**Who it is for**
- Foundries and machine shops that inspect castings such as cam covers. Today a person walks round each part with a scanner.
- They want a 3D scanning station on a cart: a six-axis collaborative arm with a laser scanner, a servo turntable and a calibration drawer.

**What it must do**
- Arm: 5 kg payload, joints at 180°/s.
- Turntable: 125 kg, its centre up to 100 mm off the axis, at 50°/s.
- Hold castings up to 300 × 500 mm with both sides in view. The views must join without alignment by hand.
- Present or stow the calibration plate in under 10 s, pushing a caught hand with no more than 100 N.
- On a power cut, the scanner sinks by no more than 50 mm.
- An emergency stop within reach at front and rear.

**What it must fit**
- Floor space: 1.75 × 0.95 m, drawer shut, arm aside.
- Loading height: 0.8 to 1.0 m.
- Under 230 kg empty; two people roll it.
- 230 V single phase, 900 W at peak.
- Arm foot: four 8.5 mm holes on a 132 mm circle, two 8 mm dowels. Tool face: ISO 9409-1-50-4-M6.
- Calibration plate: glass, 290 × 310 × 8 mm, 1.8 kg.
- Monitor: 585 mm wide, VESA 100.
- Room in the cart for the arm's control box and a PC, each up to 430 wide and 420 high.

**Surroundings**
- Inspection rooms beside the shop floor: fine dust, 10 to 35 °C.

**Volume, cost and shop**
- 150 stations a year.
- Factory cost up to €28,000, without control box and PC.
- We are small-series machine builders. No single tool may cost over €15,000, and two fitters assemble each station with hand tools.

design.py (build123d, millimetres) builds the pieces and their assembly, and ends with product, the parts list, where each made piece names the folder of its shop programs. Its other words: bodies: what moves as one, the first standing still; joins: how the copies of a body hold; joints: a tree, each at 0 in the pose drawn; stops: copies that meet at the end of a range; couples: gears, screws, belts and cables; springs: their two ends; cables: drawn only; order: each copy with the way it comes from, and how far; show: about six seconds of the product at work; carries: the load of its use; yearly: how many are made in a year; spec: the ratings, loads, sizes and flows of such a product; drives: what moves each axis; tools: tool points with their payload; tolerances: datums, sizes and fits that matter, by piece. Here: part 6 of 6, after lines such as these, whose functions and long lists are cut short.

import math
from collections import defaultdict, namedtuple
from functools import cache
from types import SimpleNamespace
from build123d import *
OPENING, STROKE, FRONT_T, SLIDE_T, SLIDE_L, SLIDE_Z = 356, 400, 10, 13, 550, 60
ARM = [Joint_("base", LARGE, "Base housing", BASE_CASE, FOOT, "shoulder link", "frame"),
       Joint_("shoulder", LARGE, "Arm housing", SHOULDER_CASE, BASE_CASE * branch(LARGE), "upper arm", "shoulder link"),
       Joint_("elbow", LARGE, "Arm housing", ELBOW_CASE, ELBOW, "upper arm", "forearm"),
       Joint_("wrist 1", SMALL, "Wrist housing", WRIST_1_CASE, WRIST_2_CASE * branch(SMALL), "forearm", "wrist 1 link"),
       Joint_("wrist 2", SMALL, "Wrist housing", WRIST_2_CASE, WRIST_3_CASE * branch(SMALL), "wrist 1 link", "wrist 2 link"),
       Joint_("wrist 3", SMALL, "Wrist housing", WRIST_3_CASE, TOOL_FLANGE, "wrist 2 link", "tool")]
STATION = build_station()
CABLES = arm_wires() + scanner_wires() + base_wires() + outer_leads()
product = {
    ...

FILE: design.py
    # Rails
    #   230 V, 6 A: mains inlet (switch, fuse) > breaker > 24 V supply and servo drive, brown and blue.
    #   Earth, green-yellow: inlet, inlet panel, 24 V supply and servo drive each to a screw of their own in the floor plate. The other panels and the decks are bonded to it through bare countersinks and clinch nuts.
    #   24 V, 6.25 A, of which 5.1 are drawn at most: power supply > safety relay, PLC, Ethernet switch, fan and load breaker, red and black; the stepper driver through the safety relay.
    #     Load breaker: monitor 2 A, scanner 1 A, each left accessory socket 0.5 A. It limits a short to its setting, so the rail stays up. The PLC's cables to the left sockets carry signals only.
    #   48 V, 4 A mean, limited to 15 A by the arm's control box (left out), which shares that out among the joints: arm socket > arm plug > foot socket > foot plug > drive boards 1 to 6 in a chain > tool converter, red and black; white is the RS-485 pair.
    #     Every terminal (17.5 A) and lead (PTFE with ferrules, 1.5 mm2 to the elbow, 1 mm2 beyond) bears the whole rail. The three wrists draw 2.6 A at rated load and 9.8 A at most.
    #   24 V, 0.6 A: tool converter > tool socket.
    #   12 V and 3.3 V, 0.15 A each: two step-down converters on each drive board, for its gate drivers, and for its controller, bus and both encoder readers.
    # Loads
    #   Joint motors: the three-phase bridge of their own board, three leads. Large: 0.13 N m/A, 6.8 A at rated torque and 15 A at peak, 34 V induced at 180 deg/s. Small: 0.1 N m/A, 1 A and 3.7 A, 26 V.
    #   Brakes: two low-side switches in series on that board, two leads; 0.67 A for 50 ms, then 0.12 A and 1 W, once the motor has eased the star off the pin. They fall in without power.
    #     A stop is braked by the motors first, and on a power cut their induced voltage holds the pins until the rotors have slowed.
    #   Each board has a second processor that watches motor encoder, phase currents, rail voltage and the bridge's temperature, and can cut the gate supply and the brake on its own.
    #   Motor encoders: soldered under the board. Output encoders: a grey ribbon to the board's SPI.
    #   Turntable servo: servo drive, orange power and green encoder cable; pulses from the PLC. Drawer motor with encoder: stepper driver, one black cable; its current is set for 75 N, and a stall reverses it.
    #   Home sensor, two drawer sensors, mode selector, five push buttons and buzzer: PLC inputs and outputs, one cable each.
    #   Stop buttons: two channels each, put in series at the safety relay, yellow, four cores. Two of its contacts open the servo's two safe torque off channels, two in series the stepper's supply.
    #     Two go by a yellow four-core cable > stop plug > stop socket to the two emergency stop inputs of the arm's control box, which brakes the arm and opens its 48 V.
    #   PLC: 12 of 16 outputs (six lamps, buzzer, pulse and direction twice, the relay's reset) and two for drive enables; the relay's signal contact is one of its inputs.
    #   Scanner, 14 W: a 24 V pair from the load breaker and the data cable from the USB socket, both through gland and conduit. Its image processor makes 5 V, 2 A, of which cameras and projector draw 1.6. The tool socket is spare.
    #   Ring lights: 200 mA each from the light driver, red and black; that takes 24 V and its strobe from the image processor.
    # Monitor: 1.04 A through the right accessory socket, a black inner lead and the one in the right end.
    "cables": CABLES,
    "order": STATION.steps,
    "show": [{"move": {**{joint.name: angle for joint, angle in zip(ARM, angles)}, "turntable": table, "drawer": drawer}, "seconds": seconds} for angles, table, drawer, seconds in (
        ((0, 0, 0, -12, 0, 25), 0, 0, 0.6), ((7, -34, 18, -57, -38, 72), 0, 130, 1.8), ((45, -28, -30, -12, 8, 58), 60, 265, 1.8), ((7, -21, 51, -120, -39, 62), 120, STROKE, 1.8))],
    "spec": {"grams": 176000, "volts": 230, "watts": 900, "mates": [["Tool flange-1", "PCD 50"], ["Foot-1", "PCD 132"]]},
}
